**Background**
People who share a desk or counter want a clock they can turn towards whoever needs it. The product is a battery-powered quartz desk clock whose round case swivels on its own stand. It is seen from all sides, so the back matters as much as the front. Planned volume is 20,000 a year.

**Goals**
- Dial centre at least 150 mm above the desk, to show over papers, with at least 70 mm of dial visible.
- The case turns right round and stays where it is left. It moves at 0.3 to 1 N applied at its rim, with one hand, while the stand stays still.
- The cell is changed about once a year and the time set twice a year, without tools. Opening the case takes 5 to 25 N.
- The outside reads as satin, pewter-coloured metal. A small accent in another metal colour is acceptable.

**Constraints**
- Within 135 x 115 mm on the desk and 270 mm high, at any aim.
- At most 800 g with its cell.
- Must not tip on a 10 degree slope at any aim.
- 50 N pressed straight down on the stand, up to 45 mm from the centre of its foot, must neither tip it nor leave it bent.
- A thumb wiping the clear front with 30 N, anywhere on it, must not open a gap for dust.
- Dry indoor use, with dust and an occasional damp cloth. It must not scratch the desk.
- Must take a stock quartz movement: body 56 x 56 x 16 mm with corners rounded to 4 mm, bush M8 x 0.75 standing 6 mm proud, shafts reaching 13 mm, hand seats 5, 3.5 and 1 mm.
- Must take one AA cell (IEC LR6).

# The design

**What the brief comes down to**

With a case of 100 mm, 0.3 to 1 N at the rim means a swivel torque of 15 to 50 N·mm. The stand must resist more than that on the desk. The 50 N press gives up to 50 x 45 = 2,250 N·mm at the foot. The movement's 76 mm diagonal and the ring of fixings around it set the case diameter.

**Holding a case that turns**

1. **Two pivots in a C-shaped arm.** A single pivot under the case needs less metal. But 0.1 mm of play over a 9 mm bearing would let the top of the case, 100 mm higher, rock by about 1.1 mm. Bearings above and below the case avoid that.

2. **Two short pins, no through rod.** The movement starts 2.3 mm in front of the pivot axis and reaches 13.7 mm behind it, so a 4 mm rod would run into it. Each pin is one piece with a brass finial and screws into an M3 bush riveted in the case wall.

3. **Pivot axis 11 mm beside the stem.** In line, the lower finial would land on the stem. At 11 mm its 8.5 mm collar clears the 8 mm stem by 2.75 mm, and both pivot holes lie on straight tube.

4. **Arm of 9 x 1 mm steel tube, bent to 57.6 mm radius.** That is 50 for the case, 2.4 for the bush, 0.7 for play and 4.5 for half the tube. The case clears the arm by 3.1 mm. Solid rod would put about 120 g up high, against 48 g. With 50 N on the upper end, the bend sees 50 x 98 / 45 mm³ = 108 MPa. The lower leg is weaker where it is pocketed: 50 x 34 / 11 mm³ = 155 MPa, against a yield of 235 MPa.

**Friction that holds the aim but not the stand**

5. **A spring sets the friction.** The case weighs only about 2 N, too little to hold its aim. A coil spring in the lower leg (4.9 N/mm, compressed from 9.2 to 6.1 mm) adds 15 N. It pulls the lower bush onto a nylon saddle and presses a nylon thrust washer on the finial's collar. At a friction coefficient of 0.25 to 0.3, (17 N x 2.5 mm + 15 N x 2.7 mm) gives 21 to 25 N·mm, or 0.42 to 0.5 N at the rim. The upper pivot floats 0.7 mm each way, so errors in the bend do not load it.

6. **A cast-iron weight of about 290 g in the base.** A finger at the far rim twists the stand with 0.5 N x 61 mm = 31 N·mm. On felt with a coefficient of 0.2, the stand resists with 6.7 N x 0.2 x 39 mm = 52 N·mm. Without the weight this falls to about 30, and the stand could turn with the case.

**A front that seals and a back that opens by hand**

7. **A drawn steel cup with the works loaded from behind.** Screws through the front would show. Instead foam gasket, lens, inner ring and dial stack up behind the drum's lip. The dial turns 7 degrees onto two lugs welded at three and nine. The pivot pins' tips then run into forks behind it at twelve and six, which lock the turn. The gasket is cut from 2 mm foam and squeezed to 1 mm, as the model shows it, because a thumb near the edge moves the lens's rim by about 0.7 mm, and a 1.5 mm gasket would open by 0.2 mm. With foam of 0.1 MPa modulus, 800 mm² x 0.1 / 2 is about 40 N.

8. **A domed lens.** The second shaft ends 15.3 mm in front of the pivot axis. A flat pane on the same seat would have its inner face at 13.4 mm. The dome's inside reaches 19.4 mm.

9. **A cover held by four spring fingers.** Screws need a tool, and a plain push fit depends on drawn diameters. The cover's rim is rolled inward at 35 degrees, and ABS fingers on the inner ring catch 0.6 mm behind it. Passing the rim strains a finger by 1.5 x 1.6 x 0.85 / 15.6² = 0.8%. A brass tab gives the grip.

**Making 20,000 a year**

- Base shell, drum, cover: 0.8 mm DC01 steel, drawn, buffed and nickel-plated. All open at their widest end as drawn; the cover's rim is rolled afterwards and the drum's pivot holes are pierced after drawing.
- Lugs: stamped from 2 mm steel, projection-welded before the drum is plated.
- Weight: sand-cast, drilled and painted. Needs draft and thick walls.
- Stem and arm: turned bar with a milled cope, and bent, drilled tube. Silver-brazed, then plated together.
- Finials and end balls: turned from C360 brass. The tab is stamped from softer C260, so that its lugs can be riveted.
- Lens (acrylic), inner ring and dial (ABS), saddle (PA6): moulded, with no side slides.
- Gasket, card and felt: die-cut. Spring: coiled.
- Bought: movement, hands, rivet bushes, thrust washer, M6 nut and lock washer, bush hardware, cell.

**Order of assembly**

1. Braze stem to arm, plate, and press in the end balls.
2. Put shell and weight on the stem's stud, tighten the nut, and glue on card and felt.
3. Clamp the movement to the dial, push on the hands, and add the inner ring.
4. Rivet the bushes into the drum. Load gasket and lens, then the works, and turn them 7 degrees to the stop.
5. Lay the saddle on the lower leg and slide the case into the arm. Screw in the upper finial with thread locker.
6. Insert spring and thrust washer from below, then the lower finial.
7. Fit the cell, set the time and press on the cover, with its tab already riveted.

**Check against the brief**

- Size: met, 119 x 103 x 244 mm at any aim.
- Mass: met, 680 g.
- Dial: met, centre at 171 mm, 79 mm visible.
- Swivel: right round, met. Its axis is upright, so nothing turns it back and it stays where it is left. The force of 0.42 to 0.5 N is to be tested, as it rests on assumed friction; at a coefficient of 0.2 it drops to 0.33 N, close to the limit. Under 0.3 N the spring must be stiffer.
- Stand stays still: to be tested on real desks.
- Slope: met. The centre of mass is about 79 mm up, so it shifts 14 mm at 10 degrees, plus under 5 mm of offset, inside a foot of 41.5 mm radius.
- 50 N on the stand: no tipping, met (50 x 3.5 = 175 N·mm against about 245). The arm and the stem's 8 mm bar (2,250 / 50 mm³ = 45 MPa) stay below yield. The stem's shoulder bears on 0.8 mm sheet, which is the weak seat: the press adds 2,250 / 32 mm³ = 70 MPa at its edge, and the clamping that keeps it shut as much again. That reaches DC01's lowest yield of 140 MPa, so a wider shoulder has to be worked out; this seat, the M6 stud and the brazed joint are to be tested.
- 30 N on the front: to be tested near the edge. In the middle the gasket should stay closed. 35 mm out, halfway between two supports, the rim is estimated to move 0.7 mm while pressed, and the gasket can follow 2 - 1 = 1 mm. Its force is 13 N more than a 1.5 mm gasket's; shared by four spans, that adds under 0.1 mm of sag (0.7 x 13 / 4 / 30). About 0.2 mm is left for the foam's lasting set, the dial's creep under the steady 40 N (which sags it 0.7 x 40 / 4 / 30 = 0.23 mm at once) and a thumb further out, as the window's radius is 41 mm. That is too little to count on: the dial needs a stiffer rim before release. Tests must cover a thumb at the edge, that set, and the dial's sag under about 40 N, which at assembly could keep the pins' tips out of their forks.
- Opening: no tools, met. The force is estimated at 12 N, with a spread of 9 to 20 N, to be tested.
- Movement and cell: met. A full 16 mm body clears the cover by about 0.6 mm, and the cell lifts out with the cover off. The setting wheel is then in reach too, without tools.
- Dust and damp cloth: foam in front, an overlapping cover behind, no water seal. To be tested.
- Finish: met, satin nickel with a brass tab.
- Desk: met, felt underneath.

Trade-offs I accept: the coped stem has no pilot to locate the arm. Card and felt overhang the weight's foot ring. Arm and dial can each be fitted the wrong way round, which shows only at a later step. Repair of the works means breaking the thread locker.

design.py (build123d, millimetres) builds the pieces and their assembly, and ends with product, the parts list, where each made piece names the folder of its shop programs. Its other words: bodies: what moves as one, the first standing still; joins: how the copies of a body hold; joints: a tree, each at 0 in the pose drawn; holds_by: the pair that keeps a setting, or hand, or load; flexible: thin and springy; stops: copies that meet at the end of a range; followers: pushed along until they touch; springs: their two ends; order: each copy with the way it comes from, and how far; show: about six seconds of the product at work; comes_out: pulls right out; limbs: a latch, tab or flap that bends as part of its piece; yearly: how many are made in a year; spec: the ratings, loads, sizes and flows of such a product; turn: leaves its place by turning.

FILE: design.py
"""Swivelling quartz desk clock on a C-arm stand."""
from math import asin, cos, degrees, radians, sin, sqrt, tan

from build123d import *


SHEET = 0.8  # base shell, drum and cover

# Base
BASE_R, BASE_TOP_R, BASE_TOP, BASE_SKIRT_R, BASE_EDGE_R = 51.5, 44, 17.5, 45, 2.4
PAD_D, FELT_T, CARD_T = 98, 1.5, 1
WEIGHT_R, WEIGHT_WALL, WEIGHT_DRAFT, WEIGHT_FILLET, WEIGHT_HOLE = 42, 5, 2, 3, 6.6
WEIGHT_TOP, WEIGHT_FOOT = BASE_TOP - SHEET, FELT_T + CARD_T
STUD_D, STUD_PITCH, STUD_L, STUD_THREAD, STUD_CHAMFER, STUD_HOLE = 6, 1, 13.5, 11, 0.7, 6.2  # M6
NUT_AF, NUT_H, LOCK_WASHER_T = 10, 5.2, 1.6  # ISO 4032 and DIN 127 B

# Pivots: each finial is a shouldered pin, screwed home finger-tight (0.05 N m) with thread locker in a nut that is riveted to the drum.
# At the lower one a spring inside the tube pulls the nut onto a nylon saddle, and presses a nylon ring on the collar;
# the upper one floats each way, which takes up the bend's error.
PIVOT_X, CASE_Z, CASE_R = 11, 171, 50
FINIAL_D, FINIAL_AT, FINIAL_NECK_D, COLLAR_D, COLLAR_T, COLLAR_EDGE_R = 8, 6, 5, 8.5, 1.2, 0.5
SPACER_AF, SPACER_H, FLOAT = 5.5, 2.4, 0.7
SHANK_D, ROLL_D, ROLL_H, PIVOT_HOLE = 4.2, 5.2, 0.5, 4.3  # the nut's riveted end, and the drum's hole for it
ARM_HOLE, PIN_D, WASHER_BORE = 4.1, 4, 4.2
SCREW_D, SCREW_PITCH, SCREW_L, RELIEF_L = 3, 0.5, 4.2, 1.2  # M3
PEG_D, PEG_L, PEG_POINT = 2.3, 3.4, 0.8  # the pin's tip lies behind the dial and holds it in
SADDLE_D, THRUST_D, THRUST_T = 6.5, 6.35, 1.6
POCKET_D, POCKET_DEPTH = 6.5, 7  # for the spring, in the lower leg's underside
SPRING_D, SPRING_WIRE, SPRING_COILS, SPRING_FREE = 6.2, 0.7, 3, 9.2  # 4.9 N/mm, 15 N as fitted
SPRING_L = POCKET_DEPTH + FLOAT - THRUST_T

# Stand
STEM_D, TUBE_D, BEND_X, LEG_L = 8, 9, 4.5, 31.5
TUBE_WALL = 1
ARM_R = CASE_R + SPACER_H + FLOAT + TUBE_D / 2
PIN_L, SPRING_SEAT = TUBE_D + 2 * FLOAT, CASE_Z - ARM_R - TUBE_D / 2 + POCKET_DEPTH
COPE_Z = CASE_Z - sqrt(ARM_R**2 - BEND_X**2) - BASE_TOP  # the tube's centre line above the stem's shoulder
COPE_SLOPE = degrees(asin(BEND_X / ARM_R))
COPE_R, COPE_HORN = TUBE_D / 2 + 0.05, 2.5  # with the brazing gap
BALL_D, BALL_AT, BALL_NECK_D, BALL_SEAT_D, BALL_SEAT_T = 9, 4.4, 6.4, 8, 0.5
PIP_D, PIP_H, NECK_FILLET = 1.2, 0.15, 0.5
SPIGOT_D, SPIGOT_L, SPIGOT_LEAD = TUBE_D - 2 * TUBE_WALL + 0.05, 6, 0.5  # knurled

# Case: z runs from the pivots toward the dial side, y toward twelve o'clock
BORE_R = CASE_R - SHEET
DRUM_EDGE = -6.5
DRUM_BAND, DRUM_FRONT, BEZEL_R, WINDOW_R, BAND_BLEND_R, BEZEL_EDGE_R = 7, 17.2, 46.5, 41, 14, 3
COVER_DEPTH, CROWN_R, SHOULDER_R = 19, 190, 8
COVER_R = BORE_R - 0.2
MARK_AT, MARK_ANGLE, MARK_D, MARK_R, MARK_H = 39, 207, 2.2, 0.5, 0.25  # a small embossed ring
TAB_L, TAB_H, TAB_T, TAB_END, TAB_ANGLE = 26, 5.5, 1.2, 1.5, 55
LUG_PITCH, LUG_W, LUG_PLAY, LUG_SPREAD, LUG_HEAD = 14, 3, 0.2, 0.8, 0.7

# The cover's rim is rolled inward: its outside leads it into the drum, and four fingers catch behind it
RIM_Z, RIM_BEND_R, RIM_ANGLE, RIM_L = -4.8, 1.2, 35, 1.4
RIM_SIN, RIM_COS = sin(radians(RIM_ANGLE)), cos(radians(RIM_ANGLE))
LIP_R = COVER_R - SHEET - RIM_BEND_R * (1 - RIM_COS) - RIM_L * RIM_SIN
LIP_Z = RIM_Z + RIM_BEND_R * RIM_SIN + RIM_L * RIM_COS
FINGERS, FINGER_ANGLE, FINGER_W, FINGER_T, FINGER_PLAY = 4, 45, 7, 1.6, 0.25
BARB_CATCH, BARB_PRESS, BARB_LEAD, BARB_NOSE = 0.6, 0.25, 25, 3.5  # drawn free, BARB_PRESS into the rim
BARB_R, BARB_Z = LIP_R + BARB_CATCH + BARB_PRESS, LIP_Z - BARB_CATCH / tan(radians(RIM_ANGLE))

# Quartz movement with bush M8 x 0.75 and a bay for an AA cell (IEC LR6)
MOVEMENT_Z, MOVEMENT_W, MOVEMENT_DEEP = 2.3, 56, 16
BUSH_D, BUSH_L, BUSH_PITCH, RUBBER_T, BUSH_WASHER_T, BUSH_NUT_T = 8, 6, 0.75, 1, 0.5, 2
HOUR_D, MINUTE_D, SECOND_D = 5, 3.5, 1
HOUR_TIP, MINUTE_TIP, SECOND_TIP = 8.5, 10.7, 13
CELL_D, CELL_L, BAY_L, BAY_Y, BAY_FLOOR, SHAFT_ROOT = 14.3, 50.3, 52.4, -19, 0.8, 3
CONTACT_T, CONTACT_W, CONTACT_PRESS = 0.3, 6, 0.3

# Dial, inner ring and lens are clamped on a foam gasket behind the drum's lip, by the pins' tips and two lugs
DIAL_R, DIAL_T, DIAL_HOLE, DRAFT = BORE_R - 0.2, 1.8, BUSH_D + 0.3, 1
DIAL_EDGE, DIAL_BACK = LIP_Z + SHEET * RIM_SIN, MOVEMENT_Z + RUBBER_T
DIAL_FACE = DIAL_BACK + DIAL_T
NOTCH_W, NOTCH_D, FINGER_NOTCH_D, RIB_T, RIB_L, RIB_H, ROOT_R = ROLL_D + 0.8, 1, 4.8, 1, 30, 3, 0.4
FORK_R, FORK_W, FORK_T, FORK_PLAY = 47.1, 9, 2.6, 0.1
GATE_ANGLE, GATE_SINK, GATE_BLEND_R = FINGER_ANGLE / 2, 0.6, 12  # a flat on the skirt keeps the gate's vestige off the drum
TICK_R, TICK_DEPTH, HOUR_TICK, MINUTE_TICK = 38, 0.3, (7, 1.8), (3, 0.8)
GASKET_T, GASKET_FITTED = 2, 1  # cut from 2 mm foam, and drawn as fitted
LENS_R, LENS_T, LENS_WALL_H, LENS_RISE = 44, 2, 3.4, 6
LENS_SEAT = DRUM_FRONT - SHEET - GASKET_FITTED - LENS_T
RING_FOOT_R, RING_WALL, FLANGE_R, RING_RIB_T = 39.5, 1.8, 46.6, 1.3
FINGER_ROOT = LENS_SEAT - FINGER_T

# The lugs are welded in the drum at three and nine; the dial turns onto them as a bayonet, and the pins lock it
BAYONET_W, BAYONET_H, BAYONET_T, BAYONET_R = 5, 3, 2, 1
BAYONET_TURN, BAYONET_PLAY, ENTRY_D = 7, 0.2, 3.5
BAYONET_SEAT = PEG_D / 2  # level with the pins' tips

# Push-on hands, sold with the movement: closed hubs with sprung collars, the second hand's of brass
HAND_GRIP, HUB_L, HUB_WALL, HUB_SLIT = 0.01, 1.7, 0.2, 0.25
SOCKET_L, CAP_D, CAP_T = 2, 3, 0.4
HOUR_HAND = dict(t=0.4, hub=8.5, length=24, tail=8, width=3.6, tip=1.5)
MINUTE_HAND = dict(t=0.4, hub=7, length=35, tail=9, width=2.8, tip=1.2)
SECOND_HAND = dict(t=0.3, hub=3.5, length=35, tail=10, width=1.4, tip=0.8)
HOUR_ANGLE, MINUTE_ANGLE, SECOND_ANGLE = 305, 60, 0

CASE = Pos(PIVOT_X, 0, CASE_Z) * Rot(90, 180, 0)
UP = (Align.CENTER, Align.CENTER, Align.MIN)
DOWN = (Align.CENTER, Align.CENTER, Align.MAX)


def base_form(inset=0):
    """The outside of the base shell, or with an inset its inside."""
    skirt = RadiusArc((BASE_TOP_R, BASE_TOP), (BASE_R, FELT_T), BASE_SKIRT_R)
    with BuildPart() as form:
        with BuildSketch(Plane.XZ):
            with Locations(skirt.arc_center):
                Circle(BASE_SKIRT_R - inset)
            Rectangle(BASE_TOP_R / 2, BASE_TOP, align=Align.MIN)
            with Locations((0, FELT_T)):
                Rectangle(2 * BASE_R, BASE_TOP - FELT_T - inset, align=Align.MIN, mode=Mode.INTERSECT)
            fillet(vertices().group_by(Axis.Y)[-1].sort_by(Axis.X)[-1], BASE_EDGE_R - inset)
        revolve(axis=Axis.Z)
    return form.part


def make_base_shell():
    with BuildPart() as shell:
        add(base_form())
        add(base_form(SHEET), mode=Mode.SUBTRACT)
        Hole(STUD_HOLE / 2)
    return shell.part


def weight_casting():
    height = WEIGHT_TOP - WEIGHT_FOOT
    with BuildPart() as casting:
        with BuildSketch(Plane.XY.offset(WEIGHT_TOP)):
            Circle(WEIGHT_R)
        extrude(amount=-height, taper=WEIGHT_DRAFT)
        with BuildSketch(Plane.XY.offset(WEIGHT_FOOT)):  # recess for the nut
            Circle(WEIGHT_R - WEIGHT_WALL - 1)
        extrude(amount=height - WEIGHT_WALL, taper=WEIGHT_DRAFT, mode=Mode.SUBTRACT)
        fillet(edges(Select.LAST).sort_by(Axis.Z)[-1], WEIGHT_FILLET)
    return casting.part


def make_weight():
    with BuildPart() as weight:
        add(weight_casting())
        Hole(WEIGHT_HOLE / 2)
    return weight.part


def make_card_disc():
    with BuildPart() as disc:
        Cylinder(PAD_D / 2, CARD_T, align=UP)
    return disc.part


def make_felt_pad():
    with BuildPart() as pad:
        Cylinder(PAD_D / 2, FELT_T, align=UP)
    return pad.part


def make_stem():
    with BuildPart() as stem:
        Cylinder(STEM_D / 2, COPE_Z - COPE_HORN, align=UP)
        Cylinder(STUD_D / 2, STUD_L, align=DOWN)
        chamfer(edges().sort_by(Axis.Z)[0], STUD_CHAMFER)
        with Locations((0, 0, COPE_Z)):
            Cylinder(COPE_R, 2 * STEM_D, rotation=(0, 90 + COPE_SLOPE, 0), mode=Mode.SUBTRACT)
    return stem.part


def make_arm():
    with BuildPart() as arm:
        with BuildLine(Plane.XZ):
            Line((LEG_L, -ARM_R), (0, -ARM_R))
            ThreePointArc((0, -ARM_R), (-ARM_R, 0), (0, ARM_R))
            Line((0, ARM_R), (LEG_L, ARM_R))
        with BuildSketch(Plane.YZ.offset(LEG_L)), Locations((0, -ARM_R)):
            Circle(TUBE_D / 2)
            Circle(TUBE_D / 2 - TUBE_WALL, mode=Mode.SUBTRACT)
        sweep()
        with Locations((PIVOT_X - BEND_X, 0, 0)):
            Hole(ARM_HOLE / 2)
        with Locations((PIVOT_X - BEND_X, 0, -ARM_R - TUBE_D / 2)):
            Cylinder(POCKET_D / 2, POCKET_DEPTH, align=UP, mode=Mode.SUBTRACT)
    return arm.part


def ball_on_collar(ball_d, ball_at, neck_d, collar_d, collar_t):
    """A turned ball on a neck and collar, with the pip that parting off leaves."""
    with BuildPart() as ball:
        with BuildSketch(Plane.XZ):
            with Locations((0, ball_at)):
                Circle(ball_d / 2)
            Rectangle(ball_d, 2 * ball_d, align=Align.MIN, mode=Mode.INTERSECT)
            Rectangle(neck_d / 2, ball_at, align=Align.MIN)
            Rectangle(collar_d / 2, collar_t, align=Align.MIN)
            Rectangle(PIP_D / 2, ball_at + ball_d / 2 + PIP_H, align=Align.MIN)
            fillet(vertices().filter_by_position(Axis.X, neck_d / 2, neck_d / 2 + 0.01).sort_by(Axis.Y)[0], NECK_FILLET)
        revolve(axis=Axis.Z)
    return ball.part


def make_end_ball():
    with BuildPart() as ball:
        Cylinder(SPIGOT_D / 2, SPIGOT_L, align=DOWN)
        chamfer(edges().sort_by(Axis.Z)[0], SPIGOT_LEAD)
        add(ball_on_collar(BALL_D, BALL_AT, BALL_NECK_D, BALL_SEAT_D, BALL_SEAT_T))
    return ball.part


def make_finial():
    with BuildPart() as finial:
        add(ball_on_collar(FINIAL_D, FINIAL_AT, FINIAL_NECK_D, COLLAR_D, COLLAR_T))
        fillet(edges().filter_by(GeomType.CIRCLE).filter_by(lambda e: abs(e.radius - COLLAR_D / 2) < 1e-3), COLLAR_EDGE_R)
        Cylinder(PIN_D / 2, PIN_L, align=DOWN)
        with Locations((0, 0, -PIN_L - RELIEF_L)):
            Cylinder(SCREW_D / 2, SCREW_L - RELIEF_L, align=DOWN)
        chamfer(edges().sort_by(Axis.Z)[0], (SCREW_D - PEG_D) / 2)
        Cylinder(PEG_D / 2, PIN_L + SCREW_L + PEG_L, align=DOWN)
        chamfer(edges().sort_by(Axis.Z)[0], PEG_POINT)
    return finial.part


def make_nylon_washer():
    """Flat on top for the nut, and saddled below, so that it lies on the tube and can't turn."""
    with BuildPart() as saddle:
        Cylinder(SADDLE_D / 2, TUBE_D / 2, align=DOWN)
        with Locations((0, 0, -FLOAT - TUBE_D / 2)):
            Cylinder(TUBE_D / 2, TUBE_D, rotation=(0, 90, 0), mode=Mode.SUBTRACT)
        Hole(WASHER_BORE / 2)
    return saddle.part


def make_pivot_spring():
    return washer(SPRING_D, SPRING_D - 2 * SPRING_WIRE, SPRING_L)


def drum_form(inset=0):
    """The outside of the drawn cup, or with an inset its inside."""
    with BuildPart() as form:
        with BuildSketch(Plane.XZ):
            Polygon((-CASE_R, -CASE_R), (CASE_R, -CASE_R), (CASE_R, DRUM_BAND), (BEZEL_R, DRUM_FRONT),
                    (-BEZEL_R, DRUM_FRONT), (-CASE_R, DRUM_BAND), align=None)
            fillet(vertices().group_by(Axis.Y)[1], BAND_BLEND_R)
            fillet(vertices().group_by(Axis.Y)[-1], BEZEL_EDGE_R)
            if inset:
                offset(amount=-inset)
            with Locations((0, DRUM_EDGE)):
                Rectangle(2 * CASE_R, CASE_R, align=Align.MIN, mode=Mode.INTERSECT)
        revolve(axis=Axis.Z)
    return form.part


def make_drum():
    with BuildPart() as drum:
        add(drum_form())
        add(drum_form(SHEET), mode=Mode.SUBTRACT)
        Hole(WINDOW_R)
        with Locations(Plane.XZ):
            Hole(PIVOT_HOLE / 2)
    return drum.part


def make_bayonet_lug():
    """Its round corners lead the dial on."""
    with BuildPart() as lug:
        with BuildSketch():
            RectangleRounded(BAYONET_W, BAYONET_H, BAYONET_R)
        extrude(amount=BAYONET_T)
    return lug.part


def crown_z(r):
    """Height of the cover's outside at a radius."""
    return CROWN_R - COVER_DEPTH - sqrt(CROWN_R**2 - r**2)


def cover_form(inset=0, edge=RIM_Z):
    """The outside of the cover as drawn, or with an inset its inside."""
    mark = Rot(0, 0, MARK_ANGLE) * Pos(MARK_AT, 0, crown_z(MARK_AT)) * Rot(0, -degrees(asin(MARK_AT / CROWN_R)), 0)
    with BuildPart() as form:
        with BuildSketch(Plane.XZ):
            with Locations((0, CROWN_R - COVER_DEPTH)):
                Circle(CROWN_R - inset)
            with Locations((0, edge)):
                Rectangle(COVER_R - inset, COVER_DEPTH, align=(Align.MIN, Align.MAX), mode=Mode.INTERSECT)
            fillet(vertices().group_by(Axis.X)[-1].sort_by(Axis.Y)[0], SHOULDER_R - inset)
        revolve(axis=Axis.Z)
        with Locations(mark * Pos(0, 0, inset + MARK_R - MARK_H)):
            Torus(MARK_D / 2, MARK_R)
    return form.part


def lug_slots():
    with BuildSketch(Plane.XY.rotated((0, 0, TAB_ANGLE))) as slots, GridLocations(LUG_PITCH, 0, 2, 1):
        Rectangle(LUG_W + LUG_PLAY, TAB_T + LUG_PLAY)
    return slots.sketch


def cover_blank(edge):
    with BuildPart() as blank:
        add(cover_form(0, edge))
        add(cover_form(SHEET, edge), mode=Mode.SUBTRACT)
        extrude(lug_slots(), amount=-COVER_DEPTH, mode=Mode.SUBTRACT)
    return blank.part


def make_back_cover():
    with BuildPart() as cover:
        add(cover_blank(RIM_Z))
        with BuildSketch(Plane.XZ):
            with BuildLine():
                bend = JernArc((COVER_R - SHEET / 2, RIM_Z), (0, 1), RIM_BEND_R + SHEET / 2, RIM_ANGLE)
                PolarLine(bend @ 1, RIM_L, direction=bend % 1)
            trace(line_width=SHEET)
        revolve(axis=Axis.Z)
    return cover.part


LUG_ROOT = crown_z((LUG_PITCH + LUG_W) / 2) + SHEET  # where the lugs leave the cover's inside


def tab_blank(lug_tail):
    """The tab as stamped: its foot follows the crown, and its lugs stand lug_tail proud inside."""
    foot = crown_z(TAB_L / 2)
    with BuildPart() as blank:
        with BuildSketch():
            with BuildLine():
                ThreePointArc((-TAB_L / 2, foot), (0, -COVER_DEPTH), (TAB_L / 2, foot))
                Line((TAB_L / 2, foot), (TAB_L / 2, foot - TAB_END))
                ThreePointArc((TAB_L / 2, foot - TAB_END), (0, -COVER_DEPTH - TAB_H), (-TAB_L / 2, foot - TAB_END))
                Line((-TAB_L / 2, foot - TAB_END), (-TAB_L / 2, foot))
            make_face()
            fillet(vertices().group_by(Axis.Y)[0], TAB_END / 2)
            with Locations((0, -COVER_DEPTH)), GridLocations(LUG_PITCH, 0, 2, 1):
                Rectangle(LUG_W, COVER_DEPTH + LUG_ROOT + lug_tail, align=(Align.CENTER, Align.MIN))
        extrude(amount=TAB_T / 2, both=True)
    return blank.part


def make_pull_tab():
    with BuildPart() as tab:
        add(tab_blank(0))
        with Locations((0, LUG_ROOT + LUG_HEAD / 2, 0)), GridLocations(LUG_PITCH, 0, 2, 1):  # riveted heads
            Box(LUG_W + LUG_SPREAD, LUG_HEAD, TAB_T + LUG_SPREAD)
    return tab.part


def make_lens_gasket():
    """As squeezed between the drum's lip and the lens; it is die-cut from foam GASKET_T thick."""
    return washer(2 * LENS_R, 2 * WINDOW_R, GASKET_FITTED)


def make_lens():
    """A flange behind the lip, a step that centres it in the window, and a dome."""
    step, apex, lip, eaves = WINDOW_R - 0.2, LENS_SEAT + LENS_RISE, LENS_SEAT + LENS_T, LENS_SEAT + LENS_WALL_H
    with BuildPart() as lens:
        with BuildSketch(Plane.XZ):
            with BuildLine():
                inside = TangentArc((0, apex), (step - LENS_T, eaves), tangent=(1, 0))
                outside = TangentArc((0, apex + LENS_T), (step - 0.2, eaves + LENS_T - 0.2), tangent=(1, 0))
                Polyline(inside @ 1, (step - 1, LENS_SEAT), (LENS_R, LENS_SEAT), (LENS_R, lip), (step, lip), outside @ 1)
                Line(inside @ 0, outside @ 0)
            make_face()
            fillet(vertices().sort_by_distance((step - LENS_T, eaves))[0], LENS_T / 2)
        revolve(axis=Axis.Z)
    return lens.part


def finger_width(start_r, end_z):
    """A drafted block as wide as a finger, from a radius outward."""
    with BuildPart() as block:
        with BuildSketch(Plane.XY.offset(LENS_SEAT)), Locations((start_r, 0)):
            Rectangle(FINGER_W, FINGER_W, align=(Align.MIN, Align.CENTER))
        extrude(amount=end_z - LENS_SEAT, taper=DRAFT)
    return block.part


def finger():
    """A leg from the flange, a ramp that lies on the cover's rim and draws it home, and a nose that leads it on."""
    leg_r, tip_z = LIP_R - FINGER_PLAY, BARB_Z - BARB_NOSE
    ramp_z = BARB_Z + (BARB_R - leg_r) / tan(radians(RIM_ANGLE))
    with BuildPart() as catch:
        with BuildSketch(Plane.XZ):
            Polygon((FLANGE_R - FINGER_T, FINGER_ROOT), (leg_r - FINGER_T, tip_z), (BARB_R - BARB_NOSE * tan(radians(BARB_LEAD)), tip_z),
                    (BARB_R, BARB_Z), (leg_r, ramp_z), (FLANGE_R, FINGER_ROOT), align=None)
        revolve(axis=Axis.Z)
        add(finger_width(FLANGE_R - 2 * FINGER_T, tip_z), mode=Mode.INTERSECT)
    return catch.part


def make_inner_ring():
    """It spaces the lens from the dial; its flange centres it in the drum, and carries the cover's fingers."""
    with BuildPart() as ring:
        with BuildSketch(Plane.XZ):
            Polygon((RING_FOOT_R, DIAL_FACE), (RING_FOOT_R + RING_WALL, DIAL_FACE), (WINDOW_R + RING_WALL, LENS_SEAT), (WINDOW_R, LENS_SEAT), align=None)
            Polygon((WINDOW_R, FINGER_ROOT), (FLANGE_R, FINGER_ROOT), (FLANGE_R, LENS_SEAT), (WINDOW_R, LENS_SEAT), align=None)
            fillet(vertices().group_by(Axis.Y)[1].sort_by(Axis.X)[-2], FINGER_T / 2)
        revolve(axis=Axis.Z)
        with PolarLocations(0, FINGERS):
            add(finger())
        fillet(edges().filter_by(GeomType.CIRCLE).filter_by(lambda e: abs(e.radius - FLANGE_R + FINGER_T) < 1e-3), FINGER_T / 2)
        with BuildSketch(Plane.XY.offset(FINGER_ROOT)), PolarLocations(FLANGE_R - 0.1, FINGERS, FINGER_ANGLE):  # ribs stand over the dial's forks
            Rectangle(FLANGE_R - WINDOW_R, RING_RIB_T, align=(Align.MAX, Align.CENTER))
        extrude(amount=DIAL_FACE - FINGER_ROOT, taper=DRAFT)
    return ring.part


def dial_notches():
    """Two clear the nuts' riveted ends, four pass nuts and lugs before the turn, and four let the fingers through."""
    with BuildPart() as notches:
        with BuildSketch(Plane.XY.offset(DIAL_EDGE)):
            with PolarLocations(DIAL_R, 2, 90):
                Rectangle(2 * NOTCH_D, NOTCH_W)
            with PolarLocations(DIAL_R, 4, BAYONET_TURN):
                Rectangle(2 * ENTRY_D, NOTCH_W)
            with PolarLocations(DIAL_R, FINGERS, FINGER_ANGLE):
                Rectangle(2 * FINGER_NOTCH_D, FINGER_W + FINGER_PLAY)
        extrude(amount=DIAL_FACE - DIAL_EDGE, taper=-DRAFT)
    return notches.part

def bayonet_seats():
    """Two steps in the dial's skirt lie on the lugs, and their ends stop the turn with the forks at the nuts."""
    with BuildPart() as seats:
        with BuildSketch(Plane.XY.offset(DIAL_EDGE)), PolarLocations(DIAL_R, 2), Locations((0, -BAYONET_W / 2 - BAYONET_PLAY)):
            Rectangle(ENTRY_D + DIAL_T, 2 * BAYONET_W, align=(Align.CENTER, Align.MIN))
        extrude(amount=BAYONET_SEAT - DIAL_EDGE, taper=DRAFT)
    return seats.part

def skirt_form(inset, top):
    """The outside of the dial, or with an inset its inside; the gate's flat lies between a seat and a finger's notch."""
    with BuildPart() as form:
        with BuildSketch(Plane.XY.offset(DIAL_EDGE)):
            Circle(DIAL_R - inset)
            with PolarLocations(DIAL_R - inset, 1, -GATE_ANGLE):
                Rectangle(2 * GATE_SINK, DIAL_R, mode=Mode.SUBTRACT)
            fillet(edges().filter_by(GeomType.LINE).vertices(), GATE_BLEND_R - inset)
        extrude(amount=top - DIAL_EDGE, taper=DRAFT)
    return form.part


def make_dial():
    with BuildPart() as dial:
        add(skirt_form(0, DIAL_FACE))  # the skirt lies in the drum, and its edge stops the cover
        add(skirt_form(DIAL_T, DIAL_BACK), mode=Mode.SUBTRACT)
        fillet(edges(Select.LAST).group_by(Axis.Z)[-1], DIAL_T / 2)
        with BuildSketch(Plane.XY.offset(DIAL_BACK)), GridLocations(0, 2 * FORK_R, 1, 2):  # forks take the pins' tips, with twelve at the top
            Rectangle(FORK_W, FORK_T)
        extrude(amount=DIAL_EDGE - DIAL_BACK, taper=DRAFT)
        with BuildSketch(Plane.XZ), Locations((0, PEG_D / 2 - DIAL_BACK)):
            SlotOverall(2 * DIAL_BACK, PEG_D + FORK_PLAY, rotation=90)
        extrude(amount=DIAL_R, both=True, mode=Mode.SUBTRACT)
        add(dial_notches(), mode=Mode.SUBTRACT)
        add(bayonet_seats(), mode=Mode.SUBTRACT)
        with BuildSketch(Plane.XY.offset(DIAL_BACK)), GridLocations(MOVEMENT_W + RIB_T + 0.5, 0, 2, 1):  # ribs key the movement
            Rectangle(RIB_T, RIB_L)
        extrude(amount=-RIB_H, taper=DRAFT)
        fillet(edges(Select.LAST).group_by(Axis.Z)[-1], ROOT_R)
        with BuildSketch(Plane.XY.offset(DIAL_FACE)):
            for count, tick in ((12, HOUR_TICK), (60, MINUTE_TICK)):
                with PolarLocations(TICK_R, count):
                    Rectangle(*tick, align=(Align.MAX, Align.CENTER))
        extrude(amount=-TICK_DEPTH, mode=Mode.SUBTRACT)
        Hole(DIAL_HOLE / 2)
    return dial.part


# Bought parts

def washer(outside, bore, thickness):
    with BuildPart() as ring:
        Cylinder(outside / 2, thickness, align=UP)
        Hole(bore / 2)
    return ring.part


def nut(thread, across_flats, height):
    with BuildPart() as body:
        with BuildSketch():
            RegularPolygon(across_flats / 2, 6, major_radius=False)
            Circle(thread / 2, mode=Mode.SUBTRACT)
        extrude(amount=height)
    return body.part


def make_spacer_nut():
    """As set: its serrated face bites the drum, and its shank is rolled over inside."""
    grip = CASE_R - sqrt(BORE_R**2 - (ROLL_D / 2) ** 2)
    with BuildPart() as bush:
        add(nut(SCREW_D, SPACER_AF, SPACER_H))
        Cylinder(SHANK_D / 2, grip, align=DOWN)
        with Locations((0, 0, -grip)):
            Cylinder(ROLL_D / 2, ROLL_H, align=DOWN)
        fillet(edges().sort_by(Axis.Z)[0], 0.8 * ROLL_H)
        Hole(SCREW_D / 2)
    return bush.part


def hand(shaft_d, collar_l, t, hub, length, tail, width, tip):
    """A tapered blade on a thin collar, whose four jaws spring onto the shaft."""
    with BuildPart() as pointer:
        with BuildSketch():
            Polygon((-width / 2, -tail), (width / 2, -tail), (tip / 2, length), (-tip / 2, length), align=None)
            fillet(vertices(), tip / 3)
            Circle(hub / 2)
            Circle(shaft_d / 2, mode=Mode.SUBTRACT)
        extrude(amount=-t)
        with BuildSketch(Plane.XY.offset(-t)):
            Circle(shaft_d / 2 + HUB_WALL)
            Circle((shaft_d - HAND_GRIP) / 2, mode=Mode.SUBTRACT)
            with PolarLocations(shaft_d / 2, 4):
                Rectangle(3 * HUB_WALL, HUB_SLIT, mode=Mode.SUBTRACT)
        extrude(amount=t - collar_l)
    return pointer.part


def make_second_hand():
    """Its socket goes on until the cap meets the pin's end."""
    with BuildPart() as pointer:
        Cylinder(CAP_D / 2, CAP_T, align=UP)
        fillet(edges().sort_by(Axis.Z)[-1], 0.8 * CAP_T)
        add(hand(SECOND_D, SOCKET_L, **SECOND_HAND))
    return pointer.part


def make_movement():
    with BuildPart() as body:
        Box(MOVEMENT_W, MOVEMENT_W, MOVEMENT_DEEP - 1, align=DOWN)
        fillet(edges().filter_by(Axis.Z), 4)
        chamfer(faces().sort_by(Axis.Z)[0].edges(), 0.6)
        with Locations((0, BAY_Y, -BAY_FLOOR)):  # bay for the cell
            Box(BAY_L, CELL_D + 0.5, MOVEMENT_DEEP, align=DOWN, mode=Mode.SUBTRACT)
        with Locations((12, 9, -MOVEMENT_DEEP)):  # setting wheel
            Cylinder(8, 2.5, align=UP, mode=Mode.SUBTRACT)
            Cylinder(7.2, 3, align=UP)
        Cylinder(BUSH_D / 2, BUSH_L, align=UP)
        with Locations((0, 0, BUSH_L)):
            Cylinder(HOUR_D / 2 + 0.2, BUSH_L + SHAFT_ROOT, align=DOWN, mode=Mode.SUBTRACT)
    return body.part


def make_cell_contact():
    """A leaf that stands in the bay's floor and bows against the cell's end."""
    root, nose = BAY_L / 2 - CONTACT_T, CELL_L / 2 - CONTACT_PRESS
    bow = [(root, 0), (nose, -CELL_D / 2), (root - 0.3, 3 - CELL_D)]
    with BuildPart() as contact:
        with BuildSketch(Plane.XZ):
            Polygon(*bow, *[(x + CONTACT_T, z) for x, z in reversed(bow)], align=None)
        extrude(amount=CONTACT_W / 2, both=True)
    return contact.part


def shaft(outside, inner_shaft, tip):
    with BuildPart() as tube:
        with Locations((0, 0, tip)):
            Cylinder(outside / 2, tip + SHAFT_ROOT, align=DOWN)
        if inner_shaft:
            Hole(inner_shaft / 2 + 0.1)
    return tube.part


def make_cell():
    with BuildPart() as cell:
        Cylinder(CELL_D / 2, CELL_L - 1.2, align=UP)
        chamfer(edges().filter_by(GeomType.CIRCLE), 0.4)
        Cylinder(2.55, CELL_L, align=UP)
    return cell.part


if __name__ == "__main__":
    works = CASE * Pos(0, 0, MOVEMENT_Z)
    poles = [CASE * Rot(-90, 0, 0), CASE * Rot(90, 0, 0)]
    collar = CASE_R + SPACER_H + PIN_L
    lug_seat = Pos(sqrt(BORE_R**2 - (BAYONET_W / 2) ** 2), 0, BAYONET_SEAT - BAYONET_H / 2) * Rot(90, -90, 0)
    nut_seat = WEIGHT_TOP - WEIGHT_WALL - LOCK_WASHER_T
    assembly = Compound(children=[
        Pos(0, 0, 0) * make_base_shell(),  # Base shell-1
        Pos(0, 0, 0) * make_weight(),  # Weight-1
        Pos(0, 0, nut_seat) * washer(11.8, STUD_D + 0.1, LOCK_WASHER_T),  # Lock washer-1
        Pos(0, 0, nut_seat - NUT_H) * nut(STUD_D, NUT_AF, NUT_H),  # Base nut-1
        Pos(0, 0, FELT_T) * make_card_disc(),  # Card disc-1
        Pos(0, 0, 0) * make_felt_pad(),  # Felt pad-1
        Pos(0, 0, BASE_TOP) * make_stem(),  # Stem-1
        Pos(BEND_X, 0, CASE_Z) * make_arm(),  # Arm-1
        *[Pos(BEND_X + LEG_L, 0, CASE_Z + z) * Rot(0, 90, 0) * make_end_ball() for z in (ARM_R, -ARM_R)],  # End ball
        *[pole * Pos(0, 0, CASE_R) * make_spacer_nut() for pole in poles],  # Spacer nut
        *[pole * Pos(0, 0, collar) * make_finial() for pole in poles],  # Finial
        Pos(PIVOT_X, 0, CASE_Z - CASE_R - SPACER_H) * make_nylon_washer(),  # Nylon washer-1
        Pos(PIVOT_X, 0, SPRING_SEAT - SPRING_L) * make_pivot_spring(),  # Pivot spring-1
        Pos(PIVOT_X, 0, CASE_Z - collar) * washer(THRUST_D, WASHER_BORE, THRUST_T),  # Thrust washer-1
        CASE * make_drum(),  # Drum-1
        *[CASE * Rot(0, 0, turn) * lug_seat * make_bayonet_lug() for turn in (0, 180)],  # Bayonet lug
        CASE * make_back_cover(),  # Back cover-1
        CASE * Rot(0, 0, TAB_ANGLE) * Rot(90, 0, 0) * make_pull_tab(),  # Pull tab-1
        CASE * Pos(0, 0, DRUM_FRONT - SHEET - GASKET_FITTED) * make_lens_gasket(),  # Lens gasket-1
        CASE * make_lens(),  # Lens-1
        CASE * Rot(0, 0, FINGER_ANGLE) * make_inner_ring(),  # Inner ring-1
        CASE * make_dial(),  # Dial-1
        works * make_movement(),  # Movement-1
        *[works * Pos(0, BAY_Y, -BAY_FLOOR) * Rot(0, 0, turn) * make_cell_contact() for turn in (0, 180)],  # Cell contact
        works * shaft(HOUR_D, MINUTE_D, HOUR_TIP),  # Hour shaft-1
        works * shaft(MINUTE_D, SECOND_D, MINUTE_TIP),  # Minute shaft-1
        works * shaft(SECOND_D, 0, SECOND_TIP),  # Second shaft-1
        works * washer(20, BUSH_D, RUBBER_T),  # Rubber washer-1
        CASE * Pos(0, 0, DIAL_FACE) * washer(14, DIAL_HOLE, BUSH_WASHER_T),  # Bush washer-1
        CASE * Pos(0, 0, DIAL_FACE + BUSH_WASHER_T) * nut(BUSH_D, 11, BUSH_NUT_T),  # Bush nut-1
        works * Pos(0, 0, HOUR_TIP) * Rot(0, 0, -HOUR_ANGLE) * hand(HOUR_D, HUB_L, **HOUR_HAND),  # Hour hand-1
        works * Pos(0, 0, MINUTE_TIP) * Rot(0, 0, -MINUTE_ANGLE) * hand(MINUTE_D, HUB_L, **MINUTE_HAND),  # Minute hand-1
        works * Pos(0, 0, SECOND_TIP) * Rot(0, 0, -SECOND_ANGLE) * make_second_hand(),  # Second hand-1
        works * Pos(-CELL_L / 2, BAY_Y, -BAY_FLOOR - CELL_D / 2) * Rot(0, 90, 0) * make_cell(),  # Cell-1
    ])


def made(folder, material, finish, **more):
    return {"folder": folder, "material": material, "finish": finish, **more}


def thread(male, d, pitch, start, end):
    return [{"male": male, "d": d, "pitch": pitch, "from": [0, 0, start], "to": [0, 0, end]}]


def put(copies, way, travel):
    return {"put": copies, "from": way, "travel": travel}


def limb(k):
    """One of the inner ring's fingers, which bends inward about its root."""
    turn, top = Rot(0, 0, 360 / FINGERS * k), FINGER_ROOT - FINGER_T / 2
    room = (turn * Pos(FLANGE_R, 0, top) * Box(3 * FINGER_T, FINGER_W + 1, top - BARB_Z + BARB_NOSE + 1, align=DOWN)).bounding_box()
    root = Axis((FLANGE_R - FINGER_T / 2, 0, top), (0, 1, 0)).located(CASE * Rot(0, 0, FINGER_ANGLE) * turn)
    return {"name": f"finger {k + 1}", "of": "Inner ring-1", "box": [list(room.min), list(room.max)],
            "at": list(root.position), "axis": list(root.direction), "range": [0, 3.6]}


MOVEMENT = "quartz clock movement 56 x 56 x 16, shaft 13, dial to 3"
CENTRE = [PIVOT_X, 0, CASE_Z]
ABOVE, BELOW, RIGHT, DIAL_SIDE, COVER_SIDE = [0, 0, 1], [0, 0, -1], [1, 0, 0], [0, 1, 0], [0, -1, 0]

product = {
    "name": "Swivelling desk clock on a C-arm stand",
    "yearly": 20000,
    "pieces": {
        "Base shell": made("base_shell", "steel DC01", "satin nickel"),
        "Weight": made("weight", "cast iron", "black paint"),
        "Card disc": made("card_disc", "card", "card"),
        "Felt pad": made("felt_pad", "felt", "black felt"),
        "Stem": made("stem", "mild steel S235", "satin nickel", threads=thread(True, STUD_D, STUD_PITCH, -STUD_L, STUD_THREAD - STUD_L)),
        "Arm": made("arm", "mild steel S235", "satin nickel"),
        "End ball": made("end_ball", "brass C360", "satin nickel"),
        "Finial": made("finial", "brass C360", "satin nickel", threads=thread(True, SCREW_D, SCREW_PITCH, -PIN_L - SCREW_L, -PIN_L - RELIEF_L)),
        "Nylon washer": made("nylon_washer", "PA6", "light grey plastic"),
        "Pivot spring": made("pivot_spring", "spring steel", "blackened steel"),
        "Drum": made("drum", "steel DC01", "satin nickel"),
        "Bayonet lug": made("bayonet_lug", "steel DC01", "satin nickel"),
        "Back cover": made("back_cover", "steel DC01", "satin nickel"),
        "Pull tab": made("pull_tab", "brass C260", "brass", set=True),
        "Lens gasket": made("lens_gasket", "foam", "black foam"),
        "Lens": made("lens", "acrylic", "clear"),
        "Inner ring": made("inner_ring", "ABS", "light grey plastic"),
        "Dial": made("dial", "ABS", "white plastic"),
        "Lock washer": {"bought": "spring lock washer M6, DIN 127 B, 6.1 x 11.8 x 1.6", "material": "zinc steel", "finish": "zinc steel", "grams": 0.9},
        "Base nut": {"bought": "ISO4032 M6"},
        "Spacer nut": {"bought": "hexagon rivet bush M3, 5.5 across flats, 2.4 high, serrated, shank 4.2, for sheet 0.8, nickel-plated steel",
                       "material": "steel", "finish": "satin nickel", "grams": 0.45, "threads": thread(False, SCREW_D, SCREW_PITCH, SPACER_H, -SHEET - ROLL_H)},
        "Thrust washer": {"bought": "nylon spacer for a no. 8 screw, bore 4.2, outside 6.35, 1.6 long", "material": "PA6", "finish": "black plastic", "grams": 0.03},
        "Movement": {"bought": MOVEMENT, "material": "abs, with a brass bush", "finish": "black plastic", "grams": 33,
                     "threads": thread(True, BUSH_D, BUSH_PITCH, 0, BUSH_L)},
        "Cell contact": {"bought": MOVEMENT, "material": "spring steel", "finish": "nickel", "grams": 0.2, "flexible": True},
        "Hour shaft": {"bought": MOVEMENT, "material": "brass", "finish": "brass", "grams": 0.9},
        "Minute shaft": {"bought": MOVEMENT, "material": "brass", "finish": "brass", "grams": 1},
        "Second shaft": {"bought": MOVEMENT, "material": "stainless steel 304", "finish": "stainless steel", "grams": 0.1},
        "Hour hand": {"bought": "push-on clock hour hand, 24 long, sprung collar for a 5 shaft", "material": "aluminium", "finish": "black paint", "grams": 0.12},
        "Minute hand": {"bought": "push-on clock minute hand, 35 long, sprung collar for a 3.5 shaft", "material": "aluminium", "finish": "black paint", "grams": 0.12},
        "Second hand": {"bought": "push-on clock second hand, 35 long, sprung brass socket for a 1 pin", "material": "aluminium", "finish": "black paint", "grams": 0.1},
        "Rubber washer": {"bought": "rubber washer 8 x 20 x 1", "material": "rubber", "finish": "black rubber", "grams": 0.3},
        "Bush washer": {"bought": "brass washer 8.3 x 14 x 0.5", "material": "brass", "finish": "brass", "grams": 0.4},
        "Bush nut": {"bought": "clock movement nut M8 x 0.75, 11 across flats, 2 thick", "material": "brass", "finish": "brass", "grams": 1,
                     "threads": thread(False, BUSH_D, BUSH_PITCH, 0, BUSH_NUT_T)},
        "Cell": {"bought": "CELL AA"},  # held between the movement's spring contacts
    },
    "bodies": {
        "stand": ["Base shell-1"],
        "case": ["Drum-1", "Bayonet lug-1", "Bayonet lug-2", "Spacer nut-1", "Spacer nut-2", "Finial-1", "Finial-2", "Lens gasket-1",
                 "Lens-1", "Inner ring-1", "Dial-1", "Movement-1", "Cell contact-1", "Cell contact-2", "Cell-1",
                 "Rubber washer-1", "Bush washer-1", "Bush nut-1"],
        "cover": ["Back cover-1", "Pull tab-1"],
        "hour": ["Hour shaft-1", "Hour hand-1"],
        "minute": ["Minute shaft-1", "Minute hand-1"],
        "second": ["Second shaft-1", "Second hand-1"],
    },
    "joins": [
        ["Stem-1", "Arm-1", "solder"],  # silver-brazed by torch, and plated before the balls go in
        ["End ball-1", "Arm-1", "press"],
        ["End ball-2", "Arm-1", "press"],
        ["Card disc-1", "Weight-1", "glue"],
        ["Felt pad-1", "Card disc-1", "glue"],
        ["Spacer nut-1", "Drum-1", "stake"],
        ["Spacer nut-2", "Drum-1", "stake"],
        ["Bayonet lug-1", "Drum-1", "weld"],  # projection-welded by its two ends, before the drum is buffed and plated
        ["Bayonet lug-2", "Drum-1", "weld"],
        ["Finial-1", "Spacer nut-1", "glue"],  # medium-strength thread locker, of a grade that cures on nickel
        ["Finial-2", "Spacer nut-2", "glue"],
        ["Pull tab-1", "Back cover-1", "stake"],
        ["Hour hand-1", "Hour shaft-1", "press"],
        ["Minute hand-1", "Minute shaft-1", "press"],
        ["Second hand-1", "Second shaft-1", "press"],
    ],
    "joints": [
        {"name": "swivel", "type": "hinge", "on": "stand", "moves": "case", "at": CENTRE, "axis": ABOVE, "holds_by": ["Thrust washer-1", "Finial-2"]},
        {"name": "cover", "type": "slide", "on": "case", "moves": "cover", "at": CENTRE, "axis": COVER_SIDE, "range": [0, 40],
         "comes_out": True, "holds_by": ["Inner ring-1", "Back cover-1"]},  # it has no key, and can also be turned against its friction
        *[{"name": name, "type": "hinge", "on": "case", "moves": name, "at": CENTRE, "axis": COVER_SIDE} for name in ("hour", "minute", "second")],
    ],
    "stops": [{"joint": "cover", "at": 0, "between": ["Back cover-1", "Dial-1"]}],
    "springs": [{"copy": "Pivot spring-1", "from": ["stand", [PIVOT_X, 0, SPRING_SEAT]], "to": ["stand", [PIVOT_X, 0, SPRING_SEAT - SPRING_L]]}],
    "limbs": [limb(k) for k in range(FINGERS)],
    "followers": [{"joint": f"finger {k + 1}", "between": [f"finger {k + 1}", "Back cover-1"], "toward": -1} for k in range(FINGERS)],
    "order": [
        {"put": ["Stem-1"]},
        put(["Arm-1"], ABOVE, 10),
        put(["End ball-1", "End ball-2"], RIGHT, 15),
        put(["Base shell-1"], BELOW, 20),
        put(["Weight-1"], BELOW, 20),
        put(["Lock washer-1"], BELOW, 15),
        put(["Base nut-1"], BELOW, 15),
        put(["Card disc-1"], BELOW, 10),
        put(["Felt pad-1"], BELOW, 10),
        {"group": "works", "steps": [
            {"put": ["Movement-1", "Cell contact-1", "Cell contact-2", "Hour shaft-1", "Minute shaft-1", "Second shaft-1"]},
            *[put([copy], DIAL_SIDE, 20) for copy in
              ("Rubber washer-1", "Dial-1", "Bush washer-1", "Bush nut-1", "Hour hand-1", "Minute hand-1", "Second hand-1", "Inner ring-1")],
        ]},
        {"group": "window", "steps": [{"put": ["Lens-1"]}, put(["Lens gasket-1"], DIAL_SIDE, 10)]},
        {"group": "head", "steps": [
            {"put": ["Drum-1"]},
            put(["Bayonet lug-1", "Bayonet lug-2"], COVER_SIDE, 15),
            put(["Spacer nut-1"], ABOVE, 10),
            put(["Spacer nut-2"], BELOW, 10),
            put(["@window"], COVER_SIDE, 35),
            {**put(["@works"], COVER_SIDE, 35), "turn": {"at": CENTRE, "axis": COVER_SIDE, "angle": BAYONET_TURN}},
        ]},
        put(["Nylon washer-1"], ABOVE, 10),
        put(["@head"], COVER_SIDE, 45),
        put(["Finial-1"], ABOVE, 25),
        put(["Pivot spring-1"], BELOW, 12),
        put(["Thrust washer-1"], BELOW, 12),
        put(["Finial-2"], BELOW, 25),
        put(["Cell-1"], COVER_SIDE, 25),
        {"group": "back", "steps": [
            {"put": ["Back cover-1"]},
            put(["Pull tab-1"], COVER_SIDE, 10),
        ]},
        put(["@back"], COVER_SIDE, 25),
    ],
    "show": [
        {"move": {"cover": 40}, "seconds": 0.8},
        {"move": {"cover": 0}, "seconds": 0.8},
        {"move": {"swivel": 180}, "seconds": 1.2},
        {"move": {"second": 2160, "minute": 36, "hour": 3}, "seconds": 3, "steady": True},
        {"move": {"swivel": 360}, "seconds": 1.2},
    ],
    "spec": {"volts": 1.5, "size": [118, 103, 244], "grams": 680, "loads": [
        {"on": "Pull tab-1", "newtons": 20, "way": COVER_SIDE},
        {"on": "Lens-1", "newtons": 30, "way": COVER_SIDE},  # a thumb wipes the lens
        *[{"on": f"End ball-{k}", "newtons": 50, "way": BELOW} for k in (1, 2)],  # a hand leans on the arm
    ]},
}
